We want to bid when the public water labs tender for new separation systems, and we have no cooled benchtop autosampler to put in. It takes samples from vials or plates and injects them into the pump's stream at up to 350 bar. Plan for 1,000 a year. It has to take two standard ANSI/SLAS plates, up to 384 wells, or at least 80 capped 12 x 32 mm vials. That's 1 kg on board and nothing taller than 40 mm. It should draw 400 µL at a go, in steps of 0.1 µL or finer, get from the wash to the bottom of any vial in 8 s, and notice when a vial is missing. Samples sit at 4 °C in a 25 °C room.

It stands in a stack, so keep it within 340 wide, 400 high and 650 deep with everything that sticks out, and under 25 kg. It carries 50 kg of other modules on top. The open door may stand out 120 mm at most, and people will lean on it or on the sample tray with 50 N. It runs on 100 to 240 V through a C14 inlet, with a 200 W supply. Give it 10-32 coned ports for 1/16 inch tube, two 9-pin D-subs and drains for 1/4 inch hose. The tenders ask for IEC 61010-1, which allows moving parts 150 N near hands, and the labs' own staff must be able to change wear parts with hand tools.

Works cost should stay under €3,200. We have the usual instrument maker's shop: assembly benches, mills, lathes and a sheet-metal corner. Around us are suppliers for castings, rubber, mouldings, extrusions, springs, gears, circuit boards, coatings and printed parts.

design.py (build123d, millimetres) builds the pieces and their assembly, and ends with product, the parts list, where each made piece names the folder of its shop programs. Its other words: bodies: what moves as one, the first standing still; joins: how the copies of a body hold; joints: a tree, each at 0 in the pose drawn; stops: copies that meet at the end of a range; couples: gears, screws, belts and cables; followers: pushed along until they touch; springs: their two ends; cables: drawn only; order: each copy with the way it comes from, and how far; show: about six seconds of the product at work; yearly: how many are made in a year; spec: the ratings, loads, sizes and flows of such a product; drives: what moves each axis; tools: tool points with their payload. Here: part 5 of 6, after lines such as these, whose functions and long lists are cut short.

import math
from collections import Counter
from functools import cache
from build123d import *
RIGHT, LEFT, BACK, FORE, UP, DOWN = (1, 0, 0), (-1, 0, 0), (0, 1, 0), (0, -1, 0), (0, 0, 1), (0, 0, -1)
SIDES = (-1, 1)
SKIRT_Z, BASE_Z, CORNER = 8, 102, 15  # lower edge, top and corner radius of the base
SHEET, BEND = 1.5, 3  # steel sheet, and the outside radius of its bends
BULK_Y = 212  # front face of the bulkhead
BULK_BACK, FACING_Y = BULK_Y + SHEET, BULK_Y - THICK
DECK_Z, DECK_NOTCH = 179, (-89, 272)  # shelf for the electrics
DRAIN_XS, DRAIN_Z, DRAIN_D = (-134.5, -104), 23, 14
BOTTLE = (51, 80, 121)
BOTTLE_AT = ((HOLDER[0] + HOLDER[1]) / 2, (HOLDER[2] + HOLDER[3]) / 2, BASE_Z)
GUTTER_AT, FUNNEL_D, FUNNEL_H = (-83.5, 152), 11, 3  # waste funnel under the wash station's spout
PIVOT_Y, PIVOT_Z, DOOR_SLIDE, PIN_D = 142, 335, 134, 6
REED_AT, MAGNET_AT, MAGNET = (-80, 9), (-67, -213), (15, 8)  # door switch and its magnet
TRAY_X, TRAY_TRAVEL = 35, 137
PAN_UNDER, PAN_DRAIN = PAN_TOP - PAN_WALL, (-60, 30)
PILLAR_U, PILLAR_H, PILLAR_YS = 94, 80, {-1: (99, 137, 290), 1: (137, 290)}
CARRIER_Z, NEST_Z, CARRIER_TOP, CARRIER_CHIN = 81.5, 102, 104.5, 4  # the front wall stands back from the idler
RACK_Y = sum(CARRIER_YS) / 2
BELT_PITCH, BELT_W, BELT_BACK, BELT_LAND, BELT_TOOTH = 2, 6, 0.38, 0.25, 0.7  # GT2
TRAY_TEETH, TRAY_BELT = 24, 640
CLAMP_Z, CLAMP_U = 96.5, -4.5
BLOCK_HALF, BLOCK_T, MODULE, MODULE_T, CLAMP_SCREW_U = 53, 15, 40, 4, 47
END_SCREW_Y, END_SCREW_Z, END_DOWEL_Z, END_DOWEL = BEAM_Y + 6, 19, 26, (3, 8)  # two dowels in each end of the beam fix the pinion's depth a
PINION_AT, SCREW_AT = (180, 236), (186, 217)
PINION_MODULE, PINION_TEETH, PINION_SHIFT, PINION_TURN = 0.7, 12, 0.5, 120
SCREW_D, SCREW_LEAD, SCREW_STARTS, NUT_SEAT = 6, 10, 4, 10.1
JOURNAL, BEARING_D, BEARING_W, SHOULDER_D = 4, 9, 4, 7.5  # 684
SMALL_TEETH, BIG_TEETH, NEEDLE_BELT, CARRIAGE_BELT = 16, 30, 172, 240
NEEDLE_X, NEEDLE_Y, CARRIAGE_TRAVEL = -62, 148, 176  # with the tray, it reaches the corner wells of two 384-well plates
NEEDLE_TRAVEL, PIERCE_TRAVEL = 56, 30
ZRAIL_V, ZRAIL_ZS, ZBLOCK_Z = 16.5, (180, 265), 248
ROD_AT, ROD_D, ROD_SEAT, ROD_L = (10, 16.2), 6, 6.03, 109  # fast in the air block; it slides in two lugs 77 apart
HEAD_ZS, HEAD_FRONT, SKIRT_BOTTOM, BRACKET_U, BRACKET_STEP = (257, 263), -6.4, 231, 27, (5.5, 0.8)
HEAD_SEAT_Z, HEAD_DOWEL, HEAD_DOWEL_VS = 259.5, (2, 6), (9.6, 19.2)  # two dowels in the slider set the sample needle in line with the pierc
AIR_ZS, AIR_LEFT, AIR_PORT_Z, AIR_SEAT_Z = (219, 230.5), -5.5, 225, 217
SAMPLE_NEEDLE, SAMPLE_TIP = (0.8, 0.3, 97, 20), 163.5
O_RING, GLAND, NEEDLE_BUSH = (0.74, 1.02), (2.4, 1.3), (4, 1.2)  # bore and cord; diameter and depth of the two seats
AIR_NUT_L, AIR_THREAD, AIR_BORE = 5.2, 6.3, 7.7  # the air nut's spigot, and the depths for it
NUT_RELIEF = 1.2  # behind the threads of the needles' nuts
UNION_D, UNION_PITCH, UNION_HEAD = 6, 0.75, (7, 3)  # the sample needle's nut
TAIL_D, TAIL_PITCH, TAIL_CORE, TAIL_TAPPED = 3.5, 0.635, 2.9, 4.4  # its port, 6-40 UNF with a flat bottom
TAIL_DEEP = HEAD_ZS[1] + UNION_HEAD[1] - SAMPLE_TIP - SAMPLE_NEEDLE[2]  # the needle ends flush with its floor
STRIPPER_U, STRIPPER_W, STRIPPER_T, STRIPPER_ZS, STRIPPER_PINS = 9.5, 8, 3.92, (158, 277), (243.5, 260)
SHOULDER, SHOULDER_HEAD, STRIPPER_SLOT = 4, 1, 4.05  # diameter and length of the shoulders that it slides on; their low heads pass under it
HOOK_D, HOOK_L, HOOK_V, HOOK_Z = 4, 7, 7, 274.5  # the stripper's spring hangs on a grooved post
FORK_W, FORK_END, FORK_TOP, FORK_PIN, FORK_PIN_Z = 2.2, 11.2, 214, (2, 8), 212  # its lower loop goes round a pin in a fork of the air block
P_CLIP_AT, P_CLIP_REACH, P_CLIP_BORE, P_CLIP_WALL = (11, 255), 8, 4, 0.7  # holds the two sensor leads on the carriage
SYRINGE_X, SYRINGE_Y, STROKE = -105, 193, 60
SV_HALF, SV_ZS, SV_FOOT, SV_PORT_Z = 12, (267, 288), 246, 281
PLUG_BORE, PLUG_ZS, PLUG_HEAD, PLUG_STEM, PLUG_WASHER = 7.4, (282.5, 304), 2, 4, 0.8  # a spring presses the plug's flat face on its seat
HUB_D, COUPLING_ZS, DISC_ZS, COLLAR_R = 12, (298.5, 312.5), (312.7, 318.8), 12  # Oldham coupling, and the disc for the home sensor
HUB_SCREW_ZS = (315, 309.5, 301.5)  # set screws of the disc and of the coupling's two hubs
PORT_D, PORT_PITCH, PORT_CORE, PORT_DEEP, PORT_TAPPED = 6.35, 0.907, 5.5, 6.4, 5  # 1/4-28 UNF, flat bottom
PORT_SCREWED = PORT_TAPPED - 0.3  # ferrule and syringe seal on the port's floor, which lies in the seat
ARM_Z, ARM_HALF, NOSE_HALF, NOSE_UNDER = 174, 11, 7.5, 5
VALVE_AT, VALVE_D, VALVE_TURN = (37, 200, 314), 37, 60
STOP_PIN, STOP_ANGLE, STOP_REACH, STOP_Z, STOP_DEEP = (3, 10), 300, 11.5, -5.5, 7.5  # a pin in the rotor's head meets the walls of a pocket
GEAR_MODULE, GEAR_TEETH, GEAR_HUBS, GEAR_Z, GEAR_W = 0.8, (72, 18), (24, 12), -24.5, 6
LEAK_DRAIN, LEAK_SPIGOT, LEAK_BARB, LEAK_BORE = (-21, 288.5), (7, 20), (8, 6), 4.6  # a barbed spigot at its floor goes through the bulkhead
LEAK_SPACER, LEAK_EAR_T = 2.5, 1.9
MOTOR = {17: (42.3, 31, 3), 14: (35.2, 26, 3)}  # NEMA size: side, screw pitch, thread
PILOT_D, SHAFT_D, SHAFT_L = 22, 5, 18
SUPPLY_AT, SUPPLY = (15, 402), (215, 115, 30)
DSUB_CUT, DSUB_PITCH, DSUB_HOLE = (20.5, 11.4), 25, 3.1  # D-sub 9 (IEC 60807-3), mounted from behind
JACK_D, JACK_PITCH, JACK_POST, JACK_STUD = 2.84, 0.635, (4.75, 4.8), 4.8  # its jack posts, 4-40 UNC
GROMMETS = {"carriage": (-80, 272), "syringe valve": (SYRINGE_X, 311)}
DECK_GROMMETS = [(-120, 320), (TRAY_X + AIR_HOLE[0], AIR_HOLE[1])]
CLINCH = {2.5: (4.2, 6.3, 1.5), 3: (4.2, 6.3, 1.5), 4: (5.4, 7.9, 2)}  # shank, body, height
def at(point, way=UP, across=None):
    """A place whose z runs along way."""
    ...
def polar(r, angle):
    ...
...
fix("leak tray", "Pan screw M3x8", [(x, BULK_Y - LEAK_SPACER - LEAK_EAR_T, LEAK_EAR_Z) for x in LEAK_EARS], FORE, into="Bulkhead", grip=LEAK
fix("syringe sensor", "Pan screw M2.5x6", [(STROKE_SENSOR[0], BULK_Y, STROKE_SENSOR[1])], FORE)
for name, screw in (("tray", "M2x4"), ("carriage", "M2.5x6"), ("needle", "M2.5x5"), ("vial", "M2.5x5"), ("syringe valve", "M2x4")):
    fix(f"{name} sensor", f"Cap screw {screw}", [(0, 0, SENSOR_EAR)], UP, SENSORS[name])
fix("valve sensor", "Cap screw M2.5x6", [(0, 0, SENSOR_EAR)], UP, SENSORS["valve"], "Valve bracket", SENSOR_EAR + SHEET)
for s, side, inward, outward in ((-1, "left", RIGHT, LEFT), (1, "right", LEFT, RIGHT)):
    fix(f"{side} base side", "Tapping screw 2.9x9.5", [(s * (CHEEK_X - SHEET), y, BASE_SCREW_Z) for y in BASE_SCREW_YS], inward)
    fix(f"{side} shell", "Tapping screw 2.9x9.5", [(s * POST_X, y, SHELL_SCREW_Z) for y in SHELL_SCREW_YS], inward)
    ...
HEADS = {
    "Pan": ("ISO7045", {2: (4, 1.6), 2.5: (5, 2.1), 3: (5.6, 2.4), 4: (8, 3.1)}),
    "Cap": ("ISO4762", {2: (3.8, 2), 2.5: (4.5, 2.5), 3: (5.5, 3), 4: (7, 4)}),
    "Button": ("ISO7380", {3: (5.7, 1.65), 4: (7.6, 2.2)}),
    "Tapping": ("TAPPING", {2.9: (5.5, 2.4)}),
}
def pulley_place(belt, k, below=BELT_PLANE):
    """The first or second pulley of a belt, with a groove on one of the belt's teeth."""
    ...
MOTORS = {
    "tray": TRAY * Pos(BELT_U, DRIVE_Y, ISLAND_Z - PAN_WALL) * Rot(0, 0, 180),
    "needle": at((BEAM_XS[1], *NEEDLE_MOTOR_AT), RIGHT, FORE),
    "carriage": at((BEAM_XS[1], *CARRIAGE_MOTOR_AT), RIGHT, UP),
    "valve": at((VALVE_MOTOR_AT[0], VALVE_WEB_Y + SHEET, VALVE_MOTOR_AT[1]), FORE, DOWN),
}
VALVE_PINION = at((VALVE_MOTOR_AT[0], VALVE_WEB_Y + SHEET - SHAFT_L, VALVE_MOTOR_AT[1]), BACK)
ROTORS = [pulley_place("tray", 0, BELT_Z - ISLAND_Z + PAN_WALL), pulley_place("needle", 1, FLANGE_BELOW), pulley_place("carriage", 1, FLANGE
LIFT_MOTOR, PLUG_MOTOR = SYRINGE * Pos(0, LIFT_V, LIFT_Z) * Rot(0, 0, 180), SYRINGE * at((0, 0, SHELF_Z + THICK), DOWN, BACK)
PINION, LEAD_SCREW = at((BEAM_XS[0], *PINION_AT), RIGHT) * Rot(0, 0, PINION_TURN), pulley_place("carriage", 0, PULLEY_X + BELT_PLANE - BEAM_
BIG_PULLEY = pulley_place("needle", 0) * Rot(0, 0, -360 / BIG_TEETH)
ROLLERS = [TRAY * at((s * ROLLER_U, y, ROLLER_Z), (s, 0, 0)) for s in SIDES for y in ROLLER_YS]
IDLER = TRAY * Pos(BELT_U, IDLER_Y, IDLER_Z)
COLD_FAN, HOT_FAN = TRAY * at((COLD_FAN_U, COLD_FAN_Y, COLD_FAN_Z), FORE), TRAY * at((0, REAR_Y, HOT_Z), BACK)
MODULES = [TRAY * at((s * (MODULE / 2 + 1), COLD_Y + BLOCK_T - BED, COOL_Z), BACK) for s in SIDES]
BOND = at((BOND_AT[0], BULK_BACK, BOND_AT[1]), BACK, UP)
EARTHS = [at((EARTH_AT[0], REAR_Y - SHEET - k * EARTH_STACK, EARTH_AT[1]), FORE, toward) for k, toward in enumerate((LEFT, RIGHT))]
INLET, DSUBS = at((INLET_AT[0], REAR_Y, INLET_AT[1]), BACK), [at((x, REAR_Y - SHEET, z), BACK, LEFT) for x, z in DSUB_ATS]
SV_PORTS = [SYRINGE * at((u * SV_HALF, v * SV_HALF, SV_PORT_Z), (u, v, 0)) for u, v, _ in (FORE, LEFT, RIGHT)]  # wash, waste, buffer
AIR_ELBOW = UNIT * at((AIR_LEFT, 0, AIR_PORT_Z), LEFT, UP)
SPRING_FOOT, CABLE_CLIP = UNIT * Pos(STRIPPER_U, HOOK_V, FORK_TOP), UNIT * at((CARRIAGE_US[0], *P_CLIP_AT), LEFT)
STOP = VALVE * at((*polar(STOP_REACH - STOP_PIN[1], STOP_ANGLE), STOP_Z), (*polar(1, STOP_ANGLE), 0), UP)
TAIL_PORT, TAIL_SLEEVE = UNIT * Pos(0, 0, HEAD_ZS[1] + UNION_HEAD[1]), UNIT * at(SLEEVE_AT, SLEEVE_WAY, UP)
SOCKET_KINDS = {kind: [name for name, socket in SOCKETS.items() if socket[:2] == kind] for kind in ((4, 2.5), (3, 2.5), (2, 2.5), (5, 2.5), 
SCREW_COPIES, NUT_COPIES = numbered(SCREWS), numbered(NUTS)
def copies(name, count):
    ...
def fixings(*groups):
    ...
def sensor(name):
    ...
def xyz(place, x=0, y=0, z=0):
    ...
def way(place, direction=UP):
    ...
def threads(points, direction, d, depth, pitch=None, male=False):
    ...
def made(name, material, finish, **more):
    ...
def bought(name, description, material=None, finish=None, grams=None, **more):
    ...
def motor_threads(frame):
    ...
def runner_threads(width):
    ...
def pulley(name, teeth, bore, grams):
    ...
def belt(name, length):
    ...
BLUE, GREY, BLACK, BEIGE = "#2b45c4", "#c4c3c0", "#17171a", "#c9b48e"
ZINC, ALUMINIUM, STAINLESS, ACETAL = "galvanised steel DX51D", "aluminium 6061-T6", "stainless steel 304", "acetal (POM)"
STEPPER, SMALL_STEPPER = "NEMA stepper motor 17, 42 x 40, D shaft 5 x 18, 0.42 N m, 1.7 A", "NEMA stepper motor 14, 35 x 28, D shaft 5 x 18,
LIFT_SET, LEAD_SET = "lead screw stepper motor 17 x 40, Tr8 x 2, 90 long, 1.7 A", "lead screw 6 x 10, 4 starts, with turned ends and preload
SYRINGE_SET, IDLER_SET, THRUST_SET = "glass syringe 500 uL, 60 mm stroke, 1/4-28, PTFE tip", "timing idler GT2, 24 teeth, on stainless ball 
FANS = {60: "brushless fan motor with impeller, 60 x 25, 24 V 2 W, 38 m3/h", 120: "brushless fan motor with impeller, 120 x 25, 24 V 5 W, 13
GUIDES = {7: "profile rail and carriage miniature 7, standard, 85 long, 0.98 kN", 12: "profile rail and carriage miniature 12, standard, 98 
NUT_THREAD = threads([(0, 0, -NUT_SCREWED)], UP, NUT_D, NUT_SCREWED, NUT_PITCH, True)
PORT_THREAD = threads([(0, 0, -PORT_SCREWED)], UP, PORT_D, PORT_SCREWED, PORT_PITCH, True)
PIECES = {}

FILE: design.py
for entry in (
    *[made(name, ZINC, "zinc steel") for name in ("Chassis", "Deck", "Rear panel", "Duct", "Cooler plate", "Valve bracket", "Lift bracket", "Valve shelf")],
    made("Bulkhead", STAINLESS, "polished stainless steel"),
    *[made(name, ZINC, f"{BLUE} paint") for name in ("Cover", "Side panel")],
    made("Roof", ZINC, f"{GREY} paint"),
    *[made(name, "aluminium 5052-H32", f"{BLUE} paint") for name in ("Name plate", "Left trim", "Right trim")],
    *[made(name, "aluminium 5052-H32", "black anodised") for name in ("Backing", "Valve plate")],
    *[made(name, "aluminium 5052-H32", "aluminium") for name in ("Left rail", "Right rail", "Valve flag")],
    *[made(name, "acrylic", "clear") for name in ("Pane", "Door glass")],
    made("Pane gasket", "foam", f"{BLACK} foam"),
    made("Clip", STAINLESS, "stainless steel", flexible=True),
    made("Rack spring", "stainless spring steel 301", "black oxide", flexible=True),
    *[made(name, "ABS", f"{BLUE} plastic") for name in ("Base front", "Door")],
    *[made(name, "ABS", f"{GREY} plastic") for name in ("Left base side", "Right base side", "Left shell", "Right shell")],
    made("Handle", "ABS", "chrome", inside=f"{BLACK} plastic"),
    *[made(name, "foam", "#2e2925 foam") for name in ("Tub", "Hood")],  # steam-moulded polypropylene beads
    made("Pan", "PP-GF30", "#b5b7b1 plastic"),
    made("Motor box", "ABS", "#6f706c plastic"),
    made("Leak tray", "PP", "#38322c plastic"),
    *[made(name, "ABS", f"{BLACK} plastic") for name in ("Carrier", "Drive housing")],
    made("Rack", "PP", f"{BLACK} plastic"),
    *[made(name, ACETAL, f"{BLACK} plastic") for name in ("Guide bar", "Door pin")],
    made("Door rest", ACETAL, f"{GREY} plastic"),
    made("Drain outlet", "PP", f"{BLACK} plastic", threads=threads([(0, 0, -2)], DOWN, 8, 5.3, male=True)),
    made("Waste funnel", "PP", f"{BLACK} plastic", threads=threads([(0, 0, -2)], DOWN, 8, 6.3, male=True)),
    made("Beam", ALUMINIUM, "polished aluminium"),
    *[made(name, ALUMINIUM, "black anodised") for name in ("Left end", "Right end", "Carriage", "Plunger arm", "Valve body")],
    *[made(name, "aluminium 7075-T6", "black anodised") for name in ("Slider", "Rod guide")],
    made("Needle head", ALUMINIUM, "black anodised", threads=threads([(0, 0, HEAD_ZS[0])], UP, UNION_D, HEAD_ZS[1] - HEAD_ZS[0], UNION_PITCH)),
    made("Air block", "brass C360", "nickel", threads=threads([(0, 0, AIR_ZS[0])], UP, 4, AIR_THREAD)),
    made("Air nut", "stainless steel 303", "stainless steel", threads=threads([(0, 0, NUT_RELIEF)], UP, 4, AIR_NUT_L - NUT_RELIEF, male=True)),
    made("Needle nut", "stainless steel 316", "stainless steel", threads=threads([(0, 0, -NUT_RELIEF)], DOWN, UNION_D, 4.8, UNION_PITCH, True)),
    *[made(name, "stainless steel 316", "stainless steel") for name in ("Sample needle", "Air needle", "Stator")],
    *[made(name, "stainless steel 303", "stainless steel") for name in ("Pinion shaft", "Valve shaft", "Valve bonnet", "Roller pin")],
    *[made(name, STAINLESS, "stainless steel") for name in ("Pierce spring", "Plug spring")],
    made("Stripper spring", "spring steel", "steel"),  # music wire, bought tinned, for the bending in its loops
    made("Stripper", ALUMINIUM, f"{BEIGE} anodised"),  # hard anodised; its spring bends it by 0.2 at the most
    made("Wash station", "PP", f"{BEIGE} plastic"),
    made("Syringe valve", ALUMINIUM, "black anodised"),
    made("Needle bush", "brass C360", "brass"),
    made("Valve plug", "stainless steel 316", "stainless steel"),
    made("Valve gear", ACETAL, "white plastic"),
    made("Valve pinion", "brass C360", "brass"),
    *[made(name, ALUMINIUM, "aluminium") for name in ("Cold block", "Home disc")],
    *[made(name, "aluminium 6063-T6", "black anodised") for name in ("Cold sink", "Hot sink")],
    made("Board", "FR4", "green plastic"),
    made("Valve seat", "PTFE", "white plastic"),
    bought("Motor", STEPPER, "laminated steel", "black paint", 273, threads=motor_threads(17)),
    bought("Motor shaft", STEPPER, "stainless steel 303", "ground steel", 7),
    bought("Small motor", SMALL_STEPPER, "laminated steel", "black paint", 130, threads=motor_threads(14)),
    bought("Small motor shaft", SMALL_STEPPER, "stainless steel 303", "ground steel", 6),
    bought("Lift motor", LIFT_SET, "laminated steel", "black paint", 250, threads=motor_threads(17)),
    bought("Lift screw", LIFT_SET, STAINLESS, "rolled steel", 56),
    bought("Lift nut", LIFT_SET, "brass", "brass", 14, threads=threads([(s * 8, 0, 0) for s in SIDES], DOWN, 3, 3.5)),
    bought("Lead screw", LEAD_SET, STAINLESS, "polished stainless steel", 36),
    bought("Lead nut", LEAD_SET, ACETAL, f"{BLACK} plastic", 2),
    bought("Needle rail", GUIDES[7], "stainless steel 420", "ground steel", 18),
    bought("Needle runner", GUIDES[7], "stainless steel 420", "ground steel", 10, threads=runner_threads(7)),
    bought("Syringe rail", GUIDES[12], "bearing steel", "ground steel", 64),
    bought("Syringe runner", GUIDES[12], "bearing steel", "ground steel", 34, threads=runner_threads(12)),
    pulley("Tray pulley", TRAY_TEETH, SHAFT_D, 5),
    pulley("Pinion pulley", BIG_TEETH, JOURNAL, 7),
    pulley("Screw pulley", SMALL_TEETH, JOURNAL, 3),
    pulley("Motor pulley", SMALL_TEETH, SHAFT_D, 3),
    belt("Tray belt", TRAY_BELT),
    belt("Needle belt", NEEDLE_BELT),
    belt("Carriage belt", CARRIAGE_BELT),
    bought("Belt clamp", "toothed clamp for GT2 belt, 6 wide", "aluminium 6061", "black anodised", 6, threads=threads([(*p, CLAMP_Z) for p in CLAMP_SCREWS], DOWN, 3, 8)),
    bought("Idler", IDLER_SET, "aluminium 6061", "black anodised", 4),
    bought("Idler sleeve", IDLER_SET, "stainless steel 420", "ground steel", 2),
    *[bought(f"{name} nut", "ISO4032 M4", STAINLESS) for name in ("Idler", "Earth")],
    bought("Earth washer", "DIN137 M4"),
    bought("Bonding nut", "ISO4032 M3", STAINLESS),
    bought("Sensor nut", "ISO4032 M2.5", STAINLESS),
    bought("Spring post", f"spring post with groove and slot, M2, {HOOK_D} x {HOOK_L}", STAINLESS, "stainless steel", 0.7, threads=threads([(0, 0, 0)], DOWN, 2, 3.8, male=True)),
    bought("Drain nut", "ISO4035 M8", STAINLESS),
    bought("Insert", "INSERT M2x3"),
    bought("Air seal", f"ORING {O_RING[0]}x{O_RING[1]}", "rubber FKM"),
    *[bought(f"Bearing {ring} ring", "BEARING 684") for ring in ("inner", "outer")],
    *[bought(f"Roller {ring} ring", "BEARING 625", "stainless steel 420") for ring in ("inner", "outer")],
    *[bought(name, f"ISO2338 {pin}", STAINLESS) for name, pin in (("Seal pin", "2x6"), ("Stator dowel", "3x8"), ("Wash dowel", "3x12"))],
    *[bought(name, f"ISO2338 {d}x{length}", STAINLESS) for name, (d, length) in (("End dowel", END_DOWEL), ("Head dowel", HEAD_DOWEL), ("Fork pin", FORK_PIN), ("Stop pin", STOP_PIN))],
    bought("Gear pin", "slotted spring pin ISO 8752 3 x 24, stainless A2", STAINLESS, "stainless steel", 0.8),
    bought("Washer", "ISO7089 M3", STAINLESS),
    bought("Rotor seal", "rotor seal with three grooves for a six-port 1/16 inch injection valve, lapped, 35 MPa", "PEEK", f"{BEIGE} plastic", 0.6),
    bought("Coupling", "Oldham coupling 12 x 14, bores 4 and 5, 0.2 N m", "aluminium 6061", "aluminium", 3, threads=threads([(-1.5, 0, z) for z in HUB_SCREW_ZS[1:]], LEFT, 3, HUB_D / 2 - 1.5)),
    bought("Plug washer", f"thrust washer 4.1 x 7 x {PLUG_WASHER}", "PTFE", "white plastic", 0.05),
    bought("Clamp washer", "spring washer DIN 7980 for M4", "stainless spring steel 301", "stainless steel", 0.2),
    bought("Catch magnet", "neodymium block magnet 15 x 4 x 3, N42", "neodymium", "nickel", 1.4),
    bought("Shaft spacer", "spacer sleeve 4.1 x 5.6 x 1.5", STAINLESS, "stainless steel", 0.1),
    bought("Guide rod", f"ground shaft {ROD_D} h6 x {ROD_L}", "stainless steel 420", "ground steel", 24),
    bought("Set screw", "ISO4026 M3x4", STAINLESS),
    *[bought(f"{name} standoff", f"STANDOFF M3x{length}") for name, length in (("Plate", 15), ("Pump", 6), ("Board", 10), ("Cover", 10))],
    *[bought(f"Clinch nut M{d}", f"CLINCH M{d}") for d in CLINCH],
    *[bought(f"Hard clinch nut M{d}", f"CLINCH M{d}", "stainless steel 420", "stainless steel") for d in (3, 4)],  # hardened, of the kind made for stainless sheet
    bought("Magnet", f"MAGNET {MAGNET[0]}x{MAGNET[1]}"),
    bought("Rail spacer", f"spacer sleeve 3.2 x 6 x {SPACER_H}", STAINLESS, "stainless steel", 0.8),
    bought("Leak spacer", f"spacer sleeve 3.2 x 6 x {LEAK_SPACER}", STAINLESS, "stainless steel", 0.4),
    bought("Pillar", f"hexagon standoff M3, female, {PILLAR_H:g} long", STAINLESS, "stainless steel", 15, threads=threads([(0, 0, 0)], UP, 3, 12) + threads([(0, 0, PILLAR_H)], DOWN, 3, 12)),
    bought("Foot", "rubber foot 30 x 12 with steel washer, for M4", "rubber", "black rubber", 9),
    bought("Cable clip", "P-clip for a 4 mm bundle, 6 wide", "PA6", f"{BLACK} plastic", 0.2),
    bought("Tube guide", "self-adhesive tube guide 13 x 6.5 x 8", "PA6", "#d5d2c8 plastic", 0.4),
    bought("Tie mount", "self-adhesive cable tie mount 11 x 10 x 5", "PA6", f"{BLACK} plastic", 0.4),
    bought("Grommet", "rubber grommet for a 12 hole, bore 8", "rubber", "black rubber", 0.6),
    bought("Deck grommet", "rubber grommet for a 20 hole, bore 15", "rubber", "black rubber", 1.2),
    bought("Bottle", "square solvent bottle 250 mL, 38 neck", "HDPE", "#dcd8c4 plastic", 30, threads=threads([(0, 0, BOTTLE[2] - 1.5)], DOWN, 38, 15.5, 3, True)),
    bought("Bottle cap", "screw cap 38 with tube hole", "PP", "#e4e1d2 plastic", 6, threads=threads([(0, 0, BOTTLE[2] - 1.5)], DOWN, 38, 15.5, 3)),
    bought("Syringe barrel", SYRINGE_SET, "glass", "clear", 9, threads=threads([(0, 0, SV_ZS[0])], UP, PORT_D, PORT_SCREWED, PORT_PITCH, True)),
    bought("Syringe plunger", SYRINGE_SET, "stainless steel 316", "stainless steel", 8),
    *[bought(f"{name} fitting", f"flangeless fitting 1/4-28 for {tube} inch tube", "PP", "#6f9bc4 plastic", 0.8, threads=PORT_THREAD) for name, tube in (("Wash", "1/8"), ("Waste", "1/16"))],
    bought("Buffer fitting", "flangeless fitting 1/4-28 for 1/16 inch tube", "PEEK", f"{BEIGE} plastic", 0.9, threads=PORT_THREAD),
    bought("Tail fitting", "flangeless fitting 6-40 for 1/16 inch tube", "PEEK", f"{BLACK} plastic", 0.2, threads=threads([(0, 0, 0)], DOWN, TAIL_D, TAIL_TAPPED - 0.3, TAIL_PITCH, True)),
    bought("Tail sleeve", "shrunk marker sleeve for 1/16 inch tube, 18 long", "PVC", "white plastic", 0.1),
    bought("Hand nut", "finger-tight fitting 10-32 for 1/16 inch tube", "PEEK", f"{BEIGE} plastic", 0.7, threads=NUT_THREAD),
    bought("Steel nut", "tube nut 10-32 with ferrule for 1/16 inch tube", "stainless steel 316", "stainless steel", 2, threads=NUT_THREAD),
    bought("Air elbow", "barbed elbow M3 for 2 mm hose", "brass", "nickel", 0.8, threads=threads([(0, 0, 0)], DOWN, 3, 3, male=True)),
    bought("Disc spring", "disc spring 16 x 8.2 x 0.9, 1.25 high", "stainless spring steel 301", "stainless steel", 1),
    bought("Thrust ring", THRUST_SET, "stainless steel 420", "ground steel", 1.7),
    bought("Thrust race", THRUST_SET, "stainless steel 420", "ground steel", 2.3),
    bought("Bush", "flanged plain bush 8 x 10 x 5.5", ACETAL, "#3b3b3b plastic", 0.4),
    bought("Sensor", "slotted light barrier with logic output, 5 V 20 mA", "PC", f"{BLACK} plastic", 0.8),
    bought("Reed switch", "reed switch with two separate contacts in a case, 24 V 0.5 A", "ABS", f"{BLACK} plastic", 2),
    bought("Thermistor", "NTC thermistor 10 k in a ring lug M4", "copper", "tin", 0.8),
    *[bought(f"{name} lug", f"ring terminal M{d} for 1.5 mm2", "copper", "tin", 1) for name, d in (("Earth", 4), ("Bonding", 3))],
    bought("Peltier module", "thermoelectric module 40 x 40, 12 V 4 A, sealed", "alumina", "white ceramic", 25),
    bought("Cut-out", "bimetal thermal cut-out 70 C, 250 V 10 A, normally closed", "PBT", "white plastic", 3),
    bought("Cold fan", FANS[60], "PBT-GF30", "black plastic", 38),
    bought("Cold fan rotor", FANS[60], "PBT-GF30", "dark grey plastic", 26),
    bought("Hot fan", FANS[120], "PBT-GF30", "black plastic", 95),
    bought("Hot fan rotor", FANS[120], "PBT-GF30", "dark grey plastic", 65),
    bought("Power supply", "enclosed power supply 100-240 V to 24 V 8.4 A, 200 W", "aluminium", "aluminium", 720, threads=threads([(a * 75, b * 25, 0) for a in SIDES for b in SIDES], UP, 4, 4)),
    bought("Compressor", "diaphragm air pump 24 V 4 W", "PPS", "#4a4a4c plastic", 110),
    bought("Mains inlet", "IEC C14 inlet with two-pole switch and two fuses T2.5 A, 250 V", "PA6", f"{BLACK} plastic", 30),
    bought("Signal socket", "D-sub socket, 9 poles, with 4-40 clinch nuts", "steel", "nickel", 7, threads=threads([(s * DSUB_PITCH / 2, 0, 0) for s in SIDES], DOWN, JACK_D, 3, JACK_PITCH)),
    bought("Jack post", "hexagon jack post 4-40 for D-sub, 4.75 x 4.8", "brass", "nickel", 0.8, threads=threads([(0, 0, 0)], DOWN, JACK_D, JACK_STUD, JACK_PITCH, True)),
    *[bought(f"{name} plug", f"JST XH header and plug, {poles} poles, 3 A", "PA6", "white plastic", 0.3 * poles) for name, poles in (("Motor", 4), ("Sensor", 3), ("Small", 2), ("Serial", 5), ("Remote", 6))],
    bought("Power plug", "JST VH header and plug, 2 poles, 10 A", "PA6", "white plastic", 1.5),
    bought("Shoulder screw M3x3", f"low-head shoulder screw {SHOULDER} x {SHOULDER}, M3", STAINLESS, "stainless steel", 0.8, threads=threads([(0, 0, 0)], DOWN, 3, 3, male=True)),
    *[bought(name, f"{HEADS[name.split()[0]][0]} {name.split()[-1]}", STAINLESS) for name in sorted({name for entries in SCREWS.values() for name, _ in entries}) if name.split()[0] in HEADS],
):
    PIECES |= entry

BODIES = {
    "frame": ["Chassis-1"],
    "door": ["Door-1", "Door glass-1", "Handle-1", "Magnet-1", *copies("Catch magnet", 2), *copies("Clip", 6), *copies("Door pin", 2), *fixings("handle", "door pins")],
    "tray": ["Carrier-1", "Belt clamp-1", *copies("Rack", 2), *copies("Rack spring", 2), *copies("Roller pin", 4), *copies("Roller inner ring", 4), *fixings("belt clamp", "rack springs")],
    **{f"roller {k}": [f"Roller outer ring-{k}"] for k in range(1, 5)},
    "tray rotor": ["Motor shaft-1", "Tray pulley-1", "Set screw-1"],
    "idler": ["Idler-1"],
    "carriage": ["Carriage-1", "Lead nut-1", "Needle rail-1", "Cable clip-1", *sensor("needle"), *fixings("lead nut", "needle rail", "cable clip")],
    "lead screw": ["Lead screw-1", "Bearing inner ring-3", "Bearing inner ring-4", *copies("Shaft spacer", 4)[1:], "Screw pulley-1", "Set screw-6"],
    "carriage rotor": ["Motor shaft-3", "Motor pulley-2", "Set screw-3"],
    "slider": ["Slider-1", "Needle runner-1", "Rod guide-1", "Needle head-1", *copies("Head dowel", 2), "Needle nut-1", "Tail fitting-1", "Tail sleeve-1", "Sample needle-1", "Pierce spring-1", *sensor("vial"), *fixings("slider", "head", "stripper", "rod guide")],
    "piercer": ["Air block-1", "Fork pin-1", "Guide rod-1", "Air seal-1", "Needle bush-1", "Air nut-1", "Air needle-1", "Air elbow-1", "Stripper spring-1"],
    "stripper": ["Stripper-1", "Spring post-1"],
    "pinion": ["Pinion shaft-1", "Bearing inner ring-1", "Bearing inner ring-2", "Shaft spacer-1", "Pinion pulley-1", "Set screw-5"],
    "needle rotor": ["Motor shaft-2", "Motor pulley-1", "Set screw-2"],
    "plunger": ["Plunger arm-1", "Syringe plunger-1", "Syringe runner-1", "Lift nut-1", *fixings("arm", "lift nut", "plunger")],
    "lift rotor": ["Lift screw-1"],
    "plug": ["Valve plug-1", "Coupling-1", "Home disc-1", "Small motor shaft-1", *copies("Set screw", 9)[6:]],
    "valve rotor": ["Valve shaft-1", "Rotor seal-1", "Thrust race-1", "Stop pin-1", "Valve gear-1", "Gear pin-1", "Valve flag-1", "Washer-4", *copies("Seal pin", 3), *copies("Disc spring", 4), *fixings("valve flag")],
    "valve motor": ["Motor shaft-4", "Valve pinion-1", "Set screw-4"],
    "cold fan": ["Cold fan rotor-1"],
    "hot fan": ["Hot fan rotor-1"],
}

PLUGS = {name: f"{piece} plug-{k + 1}" for piece, names in zip(("Motor", "Sensor", "Small", "Serial", "Remote", "Power"), SOCKET_KINDS.values()) for k, name in enumerate(names)}
JOINS = [
    *[[nut, f"{host}-1", "press"] for host, entries in NUT_COPIES.items() for nut, _ in entries],
    *[[standoff, f"{host}-1", "press"] for name, count, host in (("Plate", 2, "Chassis"), ("Pump", 2, "Deck"), ("Board", 8, "Rear panel"), ("Cover", 4, "Chassis")) for standoff in copies(f"{name} standoff", count)],
    *[[grommet, f"{host}-1", "snap"] for grommet, host in zip(copies("Grommet", 3) + copies("Deck grommet", 2), ("Bulkhead", "Bulkhead", "Rear panel", "Deck", "Deck"))],
    *[[insert, f"{side} shell-1", "press"] for insert, side in zip(copies("Insert", 4), ("Left", "Left", "Right", "Right"))],  # heat-set
    *[[plug, "Board-1", "solder"] for plug in PLUGS.values()],
    *[[clip, "Door-1", "clamp"] for clip in copies("Clip", 6)],
    *[[pin, "Carrier-1", "press"] for pin in copies("Roller pin", 4)],
    *[[f"Roller inner ring-{k}", f"Roller pin-{k}", "press"] for k in range(1, 5)],
    *[[f"Bearing inner ring-{k}", shaft, "press"] for k, shaft in enumerate(["Pinion shaft-1"] * 2 + ["Lead screw-1"] * 2, 1)],
    *[[f"Bearing outer ring-{k}", end, "press"] for k, end in enumerate(["Left end-1", "Right end-1"] * 2, 1)],
    *[[pin, "Valve shaft-1", "press"] for pin in copies("Seal pin", 3)],
    *[[dowel, "Valve body-1", "press"] for dowel in copies("Stator dowel", 2)],
    *[[dowel, "Beam-1", "press"] for dowel in copies("End dowel", 4)],
    *[[dowel, "Slider-1", "press"] for dowel in copies("Head dowel", 2)],
    *[[pin, host, "press"] for pin, host in (("Fork pin-1", "Air block-1"), ("Stop pin-1", "Valve shaft-1"), ("Gear pin-1", "Valve shaft-1"), ("Gear pin-1", "Valve gear-1"))],
    *[[rack, "Carrier-1", "rests"] for rack in copies("Rack", 2)],
    ["Bottle-1", "Base front-1", "rests"],
    *[[bush, host, "press"] for bush, host in zip(copies("Bush", 2), ("Valve body-1", "Valve bracket-1"))],  # the gear between their flanges keeps them in
    ["Wash dowel-1", "Wash station-1", "press"],
    *[[magnet, host, "glue"] for magnet, host in zip(copies("Catch magnet", 4), ("Door-1", "Door-1", "Left shell-1", "Right shell-1"))],
    ["Guide rod-1", "Air block-1", "glue"],
    ["Needle bush-1", "Air block-1", "glue"],
    ["Sample needle-1", "Needle nut-1", "weld"],
    ["Air needle-1", "Air nut-1", "glue"],
    *[[guide, "Bulkhead-1", "glue"] for guide in copies("Tube guide", 2)],
    ["Tie mount-1", "Backing-1", "glue"],
    ["Magnet-1", "Door-1", "glue"],
    ["Reed switch-1", "Base front-1", "glue"],
    ["Cut-out-1", "Hot sink-1", "glue"],
]


def joint(name, kind, moves, place, on="frame", direction=UP, **more):
    return {"name": name, "type": kind, "on": on, "moves": moves, "at": xyz(place), "axis": way(place, direction), **more}


def spindle(body, place, on="frame"):
    return joint(body, "hinge", body, place, on)


NEEDLE = UNIT * Pos(0, 0, SAMPLE_TIP)
JOINTS = [
    joint("tray", "slide", "tray", TRAY * Pos(0, RACK_Y, NEST_Z), direction=BACK, range=[-TRAY_TRAVEL, 0]),
    joint("carriage", "slide", "carriage", Pos(NEEDLE_X, *SCREW_AT), direction=RIGHT, range=[0, CARRIAGE_TRAVEL]),
    joint("needle", "slide", "slider", UNIT * Pos(0, ZRAIL_V, ZBLOCK_Z), "carriage", range=[-NEEDLE_TRAVEL, 0]),
    joint("piercer", "slide", "piercer", UNIT * Pos(*ROD_AT, AIR_SEAT_Z), "slider", range=[0, NEEDLE_TRAVEL - PIERCE_TRAVEL]),
    joint("stripper", "slide", "stripper", UNIT * Pos(STRIPPER_U, 0, STRIPPER_PINS[0]), "slider", range=[0, NEEDLE_TRAVEL]),
    joint("syringe", "slide", "plunger", SYRINGE * Pos(0, 0, ARM_Z), range=[-STROKE, 0]),
    joint("syringe valve", "hinge", "plug", SYRINGE * Pos(0, 0, SV_PORT_Z), range=[-90, 90]),
    joint("valve", "hinge", "valve rotor", VALVE, range=[0, VALVE_TURN]),
    joint("door", "turn-slide", "door", DOOR, direction=BACK, about=list(RIGHT), range={"slide": [-DOOR_SLIDE, 0], "turn": [0, 90]}, after={"door.slide": -DOOR_SLIDE}, holds_by=["Door-1", "Door rest-1"]),  # it lies on a rest at each side
    *[spindle(f"roller {k}", place, "tray") for k, place in enumerate(ROLLERS, 1)],  # they roll on the pan's ledges as the tray moves
    *[spindle(body, place) for body, place in zip(("tray rotor", "needle rotor", "carriage rotor", "valve motor"), ROTORS)],
    *[spindle(body, place) for body, place in (("idler", IDLER), ("lead screw", LEAD_SCREW), ("pinion", PINION), ("lift rotor", LIFT_MOTOR), ("cold fan", COLD_FAN), ("hot fan", HOT_FAN))],
]

COUPLES = [
    {"follows": "tray rotor", "drive": "tray", "ratio": -360 / (TRAY_TEETH * BELT_PITCH), "between": ["Tray pulley-1", "Belt clamp-1"], "belt": "Tray belt-1"},
    {"follows": "idler", "drive": "tray rotor", "between": ["Idler-1", "Tray pulley-1"], "belt": "Tray belt-1"},
    {"follows": "lead screw", "drive": "carriage", "ratio": -360 / SCREW_LEAD, "between": ["Lead screw-1", "Lead nut-1"], "unit": True},
    {"follows": "carriage rotor", "drive": "lead screw", "between": ["Motor pulley-2", "Screw pulley-1"], "belt": "Carriage belt-1"},
    {"follows": "pinion", "drive": "needle", "ratio": -360 / (math.pi * PINION_MODULE * PINION_TEETH), "between": ["Pinion shaft-1", "Slider-1"]},
    {"follows": "needle rotor", "drive": "pinion", "between": ["Motor pulley-1", "Pinion pulley-1"], "belt": "Needle belt-1"},
    {"follows": "lift rotor", "drive": "syringe", "ratio": -360 / 2, "between": ["Lift screw-1", "Lift nut-1"], "unit": True},
    {"follows": "valve motor", "drive": "valve", "ratio": -GEAR_TEETH[0] / GEAR_TEETH[1], "between": ["Valve pinion-1", "Valve gear-1"]},
]


def put(names, direction=None, travel=None, **more):
    """A step of the order; a bare name stands for its first copy."""
    names = [name if name[0] == "@" or name.rpartition("-")[2].isdigit() else f"{name}-1" for name in ([names] if isinstance(names, str) else names)]
    return {"put": names, **({"from": list(direction), "travel": travel} if direction else {}), **more}


def group(name, *steps):
    return {"group": name, "steps": list(steps)}


def driven(*groups, registry=SCREW_COPIES, only=slice(None), **more):
    """Steps for groups of screws or clinch nuts, each along its own axis."""
    steps = {}
    for entry in groups:
        for name, place in registry[entry][only]:
            steps.setdefault((entry, *way(place)), []).append(name)
    return [put(names, key[1:], 8 + max(size(name.split("-")[0])[-1] for name in names), **more) for key, names in steps.items()]


def clinched(host):
    return [put(host), *driven(host, registry=NUT_COPIES)]


def sensed(name, direction, travel=15):
    return [put(sensor(name)[0], direction, travel), *driven(f"{name} sensor")]


def motor(k):
    return [f"Motor-{k}", f"Motor shaft-{k}"]


def bearing(k):
    return [f"Bearing outer ring-{k}", f"Bearing inner ring-{k}"]


def set_screw(k, hub):
    return put(f"Set screw-{k}", way(hub, RIGHT), 8)


# Screws in moving units, set screws and the air fittings go in with threadlocker; the modules of the cooler lie in heat paste.
# The endless belts are not wound but slipped over their pulleys, and then tensioned
OUTWARD = {"left": LEFT, "right": RIGHT}

PAN_STEPS = [
    group("carrier", put("Carrier"), put(copies("Rack spring", 2), UP, 25), *driven("rack springs"),
          *[put(f"Roller pin-{k}", way(place), 30) for k, place in enumerate(ROLLERS, 1)],
          *[put([f"Roller outer ring-{k}", f"Roller inner ring-{k}"], way(place), 15) for k, place in enumerate(ROLLERS, 1)]),
    group("pan", put("Pan"), put(motor(1), DOWN, 30), *driven("tray motor"), put("Tray pulley", UP, 25), set_screw(1, pulley_place("tray", 0)),
          put("Idler nut", DOWN, 20), put(["Idler sleeve", "Idler"], UP, 20), *driven("idler"), put("Tray belt", in_place="wound"), put("Belt clamp", UP, 20),
          put("@carrier", UP, 30), *driven("belt clamp")),
    put("@pan", UP, 80),
    group("right rail", put("Right rail"), *sensed("tray", UP)),
    put("Left rail", LEFT, 40), put("@right rail", path=[[10, 0, 0], [0, 0, 40]]), put(copies("Rail spacer", 2), UP, 20), *driven("rails"),
]
COOLER_STEPS = [
    group("cooler", *clinched("Cooler plate"), put("Hot sink", BACK, 30), *driven("hot sink"), put("Cut-out", LEFT, 15), put(copies("Peltier module", 2), FORE, 15),
          put("Cold block", FORE, 20), put("Cold sink", FORE, 20), put(copies("Clamp washer", 2), BACK, 45), *driven("cooler clamp"), put(["Cold fan", "Cold fan rotor"], FORE, 20), put("Thermistor", FORE, 10), *driven("cold fan")),
    put("@cooler", UP, 110), *driven("cooler foot"),
]
NEEDLE_STEPS = [
    group("air needle", put("Air nut"), put("Air needle", DOWN, 20)),
    group("piercer", put("Air block"), put("Fork pin", RIGHT, 12), put("Air seal", UP, 10), put("Needle bush", UP, 10), put("Air elbow", LEFT, 10), put("@air needle", DOWN, 20), put("Guide rod", DOWN, 95)),
    group("head", put("Needle head"), put("Stripper", BACK, 25), *driven("stripper"), put("Spring post", BACK, 15)),
    group("slider", put("Slider"), put(copies("Head dowel", 2), UP, 40)),
    group("sample needle", put("Needle nut"), put("Sample needle", DOWN, 10)),
    group("needle unit", put("Carriage"), *sensed("needle", RIGHT, 25), put(["Needle rail", "Needle runner"], RIGHT, 25), *driven("needle rail", only=slice(4)),
          *driven("needle rail", only=slice(4, 5), aside={"Needle runner-1": [0, 0, -20]}), put("Cable clip", LEFT, 10), *driven("cable clip"),
          put("@slider", RIGHT, 25), *driven("slider"), put("@piercer", UP, 145), put("@head", path=[[0, 0, 3.5], [0, -35, 0]], aside={name: [0, 0, 10] for name in BODIES["piercer"][:-1]}), *driven("head"),
          put("Pierce spring", UP, 90), put("Rod guide", UP, 20), *driven("rod guide"), put("Stripper spring", RIGHT, 30), *sensed("vial", RIGHT),
          put("@sample needle", UP, 135), put("Tail fitting", UP, 35), put(["Lead screw", "Lead nut"], LEFT, 230), *driven("lead nut"), put("Shaft spacer-3", LEFT, 10), put("Shaft spacer-4", RIGHT, 25)),
]
BEAM_STEPS = [
    group("right end", put("Right end"), put(bearing(2), LEFT, 10), put(bearing(4), LEFT, 10), *driven("keepers"), put(motor(2), LEFT, 25), put(motor(3), LEFT, 25), *driven("beam motors")),
    group("left end", put("Left end"), put(bearing(1), RIGHT, 10), put(bearing(3), RIGHT, 10)),
    group("beam", put("Beam"), put(copies("End dowel", 2), LEFT, 10), put(copies("End dowel", 4)[2:], RIGHT, 10), put(copies("Guide bar", 2), FORE, 20), *driven("bars"), *sensed("carriage", UP),
          put("@right end", RIGHT, 60), *driven("right end"),
          put("@needle unit", LEFT, 240), put("Pinion shaft", LEFT, 240), put("@left end", LEFT, 20), *driven("left end"),
          put(copies("Shaft spacer", 2), RIGHT, 20), put(["Pinion pulley", "Screw pulley", *copies("Motor pulley", 2)], RIGHT, 20), set_screw(5, BIG_PULLEY), set_screw(6, LEAD_SCREW), set_screw(2, ROTORS[1]), set_screw(3, ROTORS[2]),
          put("Needle belt", in_place="wound"), put("Carriage belt", in_place="wound"), put("Drive housing", RIGHT, 30), *driven("drive housing")),
    put("Backing", FORE, 25), put("Tie mount", FORE, 15), put("@beam", FORE, 130), *driven("beam"),
]
VALVE_STEPS = [
    group("valve shaft", put("Valve shaft"), put("Stop pin", way(STOP), 12), put(copies("Seal pin", 3), FORE, 12), put("Rotor seal", FORE, 10)),
    group("valve", put("Valve body"), put("Bush-1", BACK, 10), put(["Thrust ring", "Thrust race"], FORE, 25), *[put(disc, FORE, 20) for disc in copies("Disc spring", 4)], put("@valve shaft", FORE, 50),
          put(copies("Stator dowel", 2), FORE, 12), put("Stator", FORE, 15), *driven("stator")),
    put("Valve plate", FORE, 25), put("@valve", FORE, 60), *driven("valve"), put("Valve gear", BACK, 45), put("Gear pin", RIGHT, 45),
    group("valve drive", *clinched("Valve bracket"), put("Bush-2", FORE, 35), put(motor(4), BACK, 25), *driven("valve motor"), put("Valve pinion", FORE, 30), set_screw(4, VALVE_PINION)),
    put("@valve drive", BACK, 60), *driven("valve bracket"), put("Valve flag", BACK, 20), put("Washer-4", BACK, 20), *driven("valve flag"), *sensed("valve", RIGHT),
    *[put(nut, way(VALVE * port(n)), 15) for nut, n in zip(copies("Hand nut", 2) + copies("Steel nut", 4), (3, 4, 1, 2, 5, 6))],
]
SYRINGE_STEPS = [
    group("plug valve", put("Syringe valve"), *[put(name, UP, 25) for name in ("Valve seat", "Valve plug", "Plug washer", "Plug spring", "Valve bonnet")], *driven("bonnet")),
    group("syringe valve", *clinched("Valve shelf"), put(["Small motor", "Small motor shaft"], UP, 30), *driven("shelf motor"), put("Home disc", DOWN, 30), put("Coupling", DOWN, 30),
          *sensed("syringe valve", RIGHT, 20), put("@plug valve", DOWN, 20), put(copies("Set screw", 9)[6:], LEFT, 30)),
    put("@syringe valve", FORE, 45), *driven("shelf", "syringe valve"),
    *[put(nut, way(place), 12) for nut, place in zip(("Wash fitting", "Waste fitting", "Buffer fitting"), SV_PORTS)],
    put(["Syringe barrel", "Syringe plunger"], path=[[0, 0, -7], [0, -40, 0]]), put("Motor box", FORE, 50), *driven("motor box"),
    put(["Syringe rail", "Syringe runner"], BACK, 60), *driven("syringe rail", only=slice(2)), *driven("syringe rail", only=slice(2, 4), aside={"Syringe runner-1": [0, 0, -45]}),
    put("Plunger arm", BACK, 70), *driven("arm", "plunger"),
    group("lift drive", *clinched("Lift bracket"), put(["Lift motor", "Lift screw", "Lift nut"], DOWN, 120), *driven("lift motor")),
    put("@lift drive", path=[[0, 0, -21], [0, 70, 0]]), *driven("lift bracket", "lift nut"), *sensed("syringe", BACK, 60), put("Sensor nut", BACK, 15),
]
SHROUD_STEPS = [
    group("door", put("Door"), put("Door glass", DOWN, 35), put(copies("Clip", 6), DOWN, 30), put("Magnet", UP, 10), put(copies("Catch magnet", 2), DOWN, 15), put("Handle", UP, 20), *driven("handle")),
    *[group(f"{side} shell", put(f"{side.title()} shell"), put([f"Insert-{2 * k - 1}", f"Insert-{2 * k}"], inward, 25), put(f"Catch magnet-{k + 2}", inward, 30),
            put(f"Pane gasket-{k}", inward, 30), put(f"Pane-{k}", inward, 30), *driven(f"{side} pane"))
      for k, side, inward in ((1, "left", RIGHT), (2, "right", LEFT))],
    group("shroud", put("Roof"), put("Door rest-1", RIGHT, 15), put("Door rest-2", LEFT, 15), *driven("door rests"), put("Door pin-1", RIGHT, 30), put("Door pin-2", LEFT, 30), put("@door", FORE, 180), *driven("door pins"),
          *[put(f"@{side} shell", outward, 35) for side, outward in OUTWARD.items()], *driven("left shell", "right shell")),
    put("@shroud", path=[[0, 0, 3], [0, -230, 0]]), *driven("roof"),
]
ORDER = [
    *clinched("Chassis"), put(copies("Plate standoff", 2), BACK, 20), put(copies("Cover standoff", 2), RIGHT, 20), put(copies("Cover standoff", 4)[2:], LEFT, 20),
    put(copies("Foot", 4), DOWN, 10), *driven("feet"), put(copies("Pillar", 5), UP, 60), *driven("pillars"),
    *[put(f"{side.title()} base side", outward, 40) for side, outward in OUTWARD.items()], *driven("left base side", "right base side"),
    put(copies("Drain outlet", 2), FORE, 40), put(copies("Drain nut", 2), BACK, 20), put("Tub", UP, 100), *PAN_STEPS, *COOLER_STEPS, put("Hood", UP, 90),
    group("base front", put("Base front"), put("Reed switch", DOWN, 100), put("Waste funnel", UP, 45), put("Drain nut-3", DOWN, 100)), put("@base front", UP, 180), put("Name plate", FORE, 10), *driven("name plate"),
    group("wash station", put("Wash station"), put("Wash dowel", DOWN, 15)), put("Rail spacer-3", UP, 90), put("@wash station", UP, 80), *driven("wash station", "wash lug"),
    *NEEDLE_STEPS,
    group("bulkhead", *clinched("Bulkhead"), put(copies("Grommet", 2), FORE, 25), *driven("bond"), put("Bonding lug", BACK, 60), put("Bonding nut", BACK, 60),
          put(["Left trim", "Right trim"], FORE, 25), put(copies("Washer", 2), FORE, 25), *driven("left trim", "trim tops"), put(copies("Tube guide", 2), FORE, 25), *VALVE_STEPS, *SYRINGE_STEPS, put(copies("Leak spacer", 2), FORE, 80), put("Leak tray", FORE, 80), *driven("leak tray"), *BEAM_STEPS),
    put("@bulkhead", path=[[0, 3, 0], [0, 0, 180]]), *driven("bulkhead foot"),
    group("deck", *clinched("Deck"), put(copies("Pump standoff", 2), DOWN, 30), put(copies("Deck grommet", 2), UP, 25), put("Power supply", UP, 25), *driven("supply"), put("Compressor", UP, 35), *driven("compressor")),
    put("@deck", BACK, 280), put("Washer-3", FORE, 25), *driven("deck front", "deck trim"),
    group("board", put("Board"), put(list(PLUGS.values()), FORE, 10)),
    group("rear panel", *clinched("Rear panel"), put(copies("Board standoff", 8), BACK, 15), put("Grommet-3", BACK, 10), put("@board", FORE, 25), *driven("board"), put("Mains inlet", BACK, 40), *driven("inlet"),
          *driven("earth"), *[put(f"Earth {part}-{k}", FORE, 35) for k in (1, 2) for part in ("lug", "washer", "nut")],
          put(copies("Signal socket", 2), FORE, 30), put(copies("Jack post", 4), BACK, 15), put(["Hot fan", "Hot fan rotor"], BACK, 10), *driven("hot fan"), put("Duct", BACK, 40), *driven("duct")),
    put("@rear panel", BACK, 45), *driven("rear foot", "deck rear"), put("Side panel-1", LEFT, 10), put("Side panel-2", RIGHT, 10), *driven("cover low", "panel front", "panel rear"),
    put("Cover", UP, 50), *driven("cover front", "cover rear"),
    put("Tail sleeve", FORE, 130), *SHROUD_STEPS,
    group("bottle", put("Bottle"), put("Bottle cap", UP, 20)), put("@bottle", path=[[0, 0, 27], [18, 0, 0], [0, -260, 0]]),
    put(copies("Rack", 2), path=[[0, 0, 9], [0, -400, 0]]),
]


def lead(d, finish, *stops):
    """A cable or tube; a stop is a point of the frame, or a body and a point."""
    stops = [stop if isinstance(stop[0], str) else ("frame", stop) for stop in stops]
    points = [Vector(*point) for _, point in stops]
    ahead = [(b - a).normalized() for a, b in zip(points, points[1:])]
    ways = [ahead[0], *[(a + b).normalized() for a, b in zip(ahead, ahead[1:])], ahead[-1]]
    return {"d": d, "finish": finish, "through": [[body, [round(v, 2) for v in point], [round(v, 3) for v in along]] for (body, point), along in zip(stops, ways)]}


def pair(d, *stops):
    """A red and a black core side by side."""
    side, cores = Vector(1, 1, 0.5), ([], [])
    for body, point, along in lead(d, None, *stops)["through"]:
        side = (side - Vector(along) * side.dot(Vector(along))).normalized()
        for core, s in zip(cores, SIDES):
            core.append((body, tuple(Vector(point) + side * s * d / 2)))
    return [lead(d, finish, *core) for finish, core in zip(("red plastic", "black plastic"), cores)]


def out_of(place, start, direction=UP, length=8, body="frame"):
    """Two stops that leave a terminal or a fitting squarely."""
    return [(body, xyz(place, *[a + b * reach for a, b in zip(start, direction)])) for reach in (0, length)]


def plugged(name, lane=0):
    """The end of a lead at its plug on the board."""
    place = socket_place(name)
    return [xyz(place, 0, 0, 40 + lane), xyz(place, 0, 0, 18), xyz(place, 0, 0, 9.8)]


def from_motor(place, frame=17, length=40, reach=9):
    return out_of(place, (0, 5 - MOTOR[frame][0] / 2, 4.5 - length), FORE, reach)


def from_sensor(name, side=1, body="frame"):
    return out_of(SENSORS[name], (4.5, 2.5 * side, 4), (0, side, 0), 3, body)


def up_through(grommet, angle, below=12):
    x, y = (a + b for a, b in zip(DECK_GROMMETS[grommet], polar(4.2 if grommet == 0 else 2.6, angle)))
    return [(x, y, DECK_Z - below), (x, y, DECK_Z + 10)]


def back_through(grommet, angle):
    x, z = (a + b for a, b in zip(GROMMETS[grommet], polar(2.3, angle)))
    return [(x, BULK_Y - 4, z), (x, BULK_Y + 7, z)]


def service_loop(side):
    x, y, z = xyz(CABLE_CLIP, P_CLIP_REACH + side, 0, P_CLIP_BORE / 2 + P_CLIP_WALL)
    return [("carriage", (x + out, y, level)) for out, level in ((0, z + 7), (0, z - 7), (0, 200), (-1, 183), (-7.5, 176), (-14, 183), (-13, 215), (-12, 262))]


def coil(place, radii, pitch, turns, start=0):
    steps = round(8 * turns)
    return [xyz(place, *polar(radii[0] + (radii[1] - radii[0]) * k / steps, start + 45 * k), pitch * k / 8) for k in range(steps + 1)]


def from_port(number, length=6):
    return out_of(VALVE * port(number), (0, 0, -4), UP, length + (17 if number in (3, 4) else 10))


def from_valve(k):
    return out_of(SV_PORTS[k], (0, 0, 0), UP, 13)


MILKY, LEAD, HOSE = "#dedad2 plastic", "black rubber", "#b9b6ad rubber"
TERMINALS = {name: [(SUPPLY_AT[0] + 2 - SUPPLY[0] / 2 - reach, SUPPLY_AT[1] + v, DECK_Z + SHEET + 12) for reach in (0, 8)] for name, v in (("L", 38), ("N", 28), ("PE", 18), ("24 V", -25))}
PELTIER_LEADS = [out_of(place, (u, -MODULE / 2, 0.9), FORE, 5) for place in MODULES for u in (-17, 17)]
SPIGOT = (TRAY_X + PAN_DRAIN[0], PAN_DRAIN[1])
TUBES = [
    lead(3.2, MILKY, (*BOTTLE_AT[:2], BASE_Z + 6), (*BOTTLE_AT[:2], 200), (*BOTTLE_AT[:2], 225), (-104, 104, 252), (-88, 108, 275), (-66, 118, 302), (-45, 133, 319), (-36, 150, 318), (-45, 163, 311),
         (-62, 163, 301), (-76, 153, 289), (-93, 150, 282), *from_valve(0)[::-1]),  # wash solvent
    lead(1.6, MILKY, *from_valve(1), (-136, 189, 274), (-128, 184, 255), (-116, 178, 226), (-104, 166, 165), (-92, 156, 122), (*GUTTER_AT, BASE_Z + 3), (*GUTTER_AT, BASE_Z - 4)),  # waste
    lead(1.6, MILKY, *from_valve(2), (-74, 184, 282), (-72, 174, 291), (-64, 180, 305), *coil(at((-33, 193, 326), BACK), (25, 17), 1.7, 8, 180), (-46, 206, 346), (-22, 190, 344), (-2, 170, 330), (9, 165, 318),
         *from_port(3, 3)[::-1]),  # buffer tube, 1 mL at a bore of 1
    lead(1.6, MILKY, *out_of(TAIL_PORT, (0, 0, -TAIL_DEEP), UP, 22, "slider"), *[("slider", xyz(TAIL_SLEEVE, z=z)) for z in (-2, 1, 17, 20)], (-27, 105, 298), (-8, 99, 297), (9, 112, 295),
         (19, 140, 293.5), *from_port(4, 9)[::-1]),  # needle's tail: 185 free, in a bow that reaches both ends of the beam with the needle down; the slider passes 2.5 under it, the rod and its guide 5
    lead(1.6, "stainless steel", *from_port(2), *coil(at((33, 167, 313), (0.91, 0, 0.41), (-0.41, 0, 0.91)), (14.5, 14.5), 1.8, 4.5), (48, 171, 300.5), *from_port(5)[::-1]),  # sample loop, 100 uL at a bore of 0.5
    lead(2.4, LEAD, *out_of(AIR_ELBOW, (3, 0, 2.4), RIGHT, 7, "piercer"), ("piercer", (-77, 148, 244)), ("piercer", (-92, 148, 246)), ("carriage", (-103, 149, 237)), ("carriage", (-93, 151, 223)),
         ("carriage", (-84, 151, 206)), ("carriage", (-83, 150, 188)), ("carriage", (-83, 157, 179)), ("carriage", (-83.5, 164, 188)), ("carriage", (-83.5, 164, 226)), ("carriage", (-83, 165, 264)),
         (-81, 180, 277), *back_through("carriage", 90), (-70, 238, 258), (-50, 250, 225), (-47, 261, 211), (-47, 268, 210), (-47, 274, 210)),  # air from the compressor
    lead(9.5, HOSE, (*GUTTER_AT, BASE_Z - 9), (*GUTTER_AT, 76), (-92, 143, 45), (-112, 112, 28), (DRAIN_XS[0] + 10, 70, DRAIN_Z + 2), (DRAIN_XS[0], 38, DRAIN_Z), (DRAIN_XS[0], 25, DRAIN_Z)),  # wash waste
    lead(9.5, HOSE, (*SPIGOT, 60), (*SPIGOT, 50), (-38, 46, 25), (-66, 76, 23), (-95, 70, DRAIN_Z), (DRAIN_XS[1], 38, DRAIN_Z), (DRAIN_XS[1], 25, DRAIN_Z)),  # condensate
    lead(9.5, HOSE, *[(LEAK_DRAIN[0], y, LEAK_DRAIN[1]) for y in (BULK_BACK + 2, FACING_Y + LEAK_SPIGOT[1])], (-31, 255, 286), (-60, 268, 278), (-89, 266, 252), (-97, 263, 215), (-97, 263, 180), (-96, 267, 140), (-90, 273, 100),
         (-85, 275, 65), (-77, 265, 37), (-58, 238, 27), (-48, 190, 26), (-48, 110, 25), (-52, 68, 24)),
]
# Rails. Mains 100 to 240 V, 2.5 A: inlet with switch and fuses, to the supply; earth to its stud on the rear panel, and from there to the supply and the bulkhead.
#   The coated panels are earthed through their screws, whose seats are masked.
# 24 V, 8.4 A, from the supply to the board: six TMC2226 drivers (motors of 1.7 A, and 0.8 A for the syringe valve, each on a four-core lead),
#   and switches for the cooler (4 A, two modules in series behind the cut-out), both fans and the compressor (a red and a black core each).
#   The board's fuse is 8 A; each fan and the compressor has its own, of 0.5 A.
# 5 V, 0.5 A, from the board's converter: the controller, seven light barriers (three-core leads), thermistor, serial port and remote port.
# Stop: a contact across the stop input of the remote port turns all drivers off, whatever the controller does; with that port empty,
#   or with a start and marker cable in it, they run. The mains switch cuts everything.
# Door: its switch has two contacts, on a four-core lead. Each holds on one of two transistors in series, which feed 24 V to the drivers
#   of needle, carriage and syringe; either cuts all three, whatever the controller does. The controller reads both contacts and the
#   voltage behind each transistor at every opening, and keeps the three drives off if one has failed.
LEADS = [
    lead(2.5, "brown plastic", *out_of(INLET, (-7, -15.5, -31), DOWN), (-126, 432, 232), (-119, 436, 206), *TERMINALS["L"][::-1]),
    lead(2.5, "blue plastic", *out_of(INLET, (7, -15.5, -31), DOWN), (-112, 428, 236), (-113, 426, 206), *TERMINALS["N"][::-1]),
    lead(2.5, "#9cb52a plastic", *out_of(INLET, (0, -11.5, -31), DOWN), (-126, 434, 244), (-138, 450, 262), (-141, 472, 268), *out_of(EARTHS[0], (13, 0, 1.75), RIGHT, 3)[::-1]),
    lead(2.5, "#9cb52a plastic", *out_of(EARTHS[1], (13, 0, 1.75), RIGHT, 3), (-93, 466, 266), (-96, 440, 255), (-106, 418, 225), (-116, 414, 203), *TERMINALS["PE"][::-1]),
    lead(2.5, "#9cb52a plastic", *out_of(EARTHS[1], (13, 0, 2), RIGHT, 3), (-93, 466, 271), (-104, 420, 276), (-130, 290, 290), (-130, 232, 298), *out_of(BOND, (13, 0, 1.75), RIGHT, 9)[::-1]),
    *pair(2.4, *TERMINALS["24 V"], (-112, 380, 206), (-100, 392, 245), (-75, 410, 270), *plugged("supply")),
    lead(3, LEAD, *from_motor(PLUG_MOTOR, 14, 28, 7), (-131, 195, 337), (-131, 197, 322), (-122, 200, 312), (-111, 201, 311), *back_through("syringe valve", 180), (-95, 270, 325), (-66, 380, 331), *plugged("syringe valve motor")),
    lead(3, LEAD, *from_motor(LIFT_MOTOR, reach=14), (-112, 295, 75), (-122, 316, 125), *up_through(0, 200), (-105, 335, 250), (-45, 385, 320), *plugged("syringe motor")),
    lead(3, LEAD, *from_motor(MOTORS["valve"]), (3, 285, 285), (4, 330, 315), *plugged("valve motor")),
    lead(3, LEAD, *from_motor(MOTORS["tray"], reach=14), (40, 385, 34), (15, 412, 32), (-55, 412, 34), (-98, 385, 55), (-115, 335, 115), *up_through(0, 100), (-95, 340, 245), (20, 385, 318), *plugged("tray motor")),
    lead(3, LEAD, *from_motor(MOTORS["needle"]), (88, 258, 280), (80, 330, 320), *plugged("needle motor")),
    lead(3, LEAD, *from_motor(MOTORS["carriage"]), (92, 332, 228), (104, 370, 305), *plugged("carriage motor")),
    lead(2, LEAD, *from_sensor("syringe valve"), (-97, 203, 315), *back_through("syringe valve", 0), (-80, 275, 300), (-5, 385, 245), *plugged("syringe valve sensor")),
    lead(2, LEAD, *from_sensor("syringe"), (-84, 226, 122), (-83, 274, 140), (-112, 314, 152), *up_through(0, 290), (-90, 335, 225), (10, 390, 236), *plugged("syringe sensor")),
    lead(2, LEAD, *from_sensor("vial", 1, "slider"), ("slider", (-43, 145, 280)), ("slider", (-54, 140, 288)), ("slider", (-72, 140, 287)), ("carriage", (-86, 146, 279)), ("carriage", (-85, 156, 274)),
         ("carriage", (-77.5, 164, 271)), *service_loop(-1), (-86, 182, 273), *back_through("carriage", 180), (-60, 275, 262), (30, 385, 242), *plugged("vial sensor")),
    lead(2, LEAD, *from_sensor("needle", -1, "carriage"), ("carriage", (-68, 164, 282)), ("carriage", (-75, 167.5, 279)), *service_loop(1), (-83, 186, 271), *back_through("carriage", 0), (-50, 280, 256), (48, 385, 240), *plugged("needle sensor")),
    lead(2, LEAD, *from_sensor("carriage", -1), (-80, 202, 267), *back_through("carriage", 270), (-45, 285, 250), (64, 380, 238), *plugged("carriage sensor")),
    lead(2, LEAD, *from_sensor("valve"), (56, 254, 327), (75, 300, 305), (94, 390, 245), *plugged("valve sensor")),
    lead(2, LEAD, *from_sensor("tray", -1), (112, 324, 109), (80, 331, 128), *up_through(1, 0, 26), (80, 338, 222), (108, 390, 238), *plugged("tray sensor")),
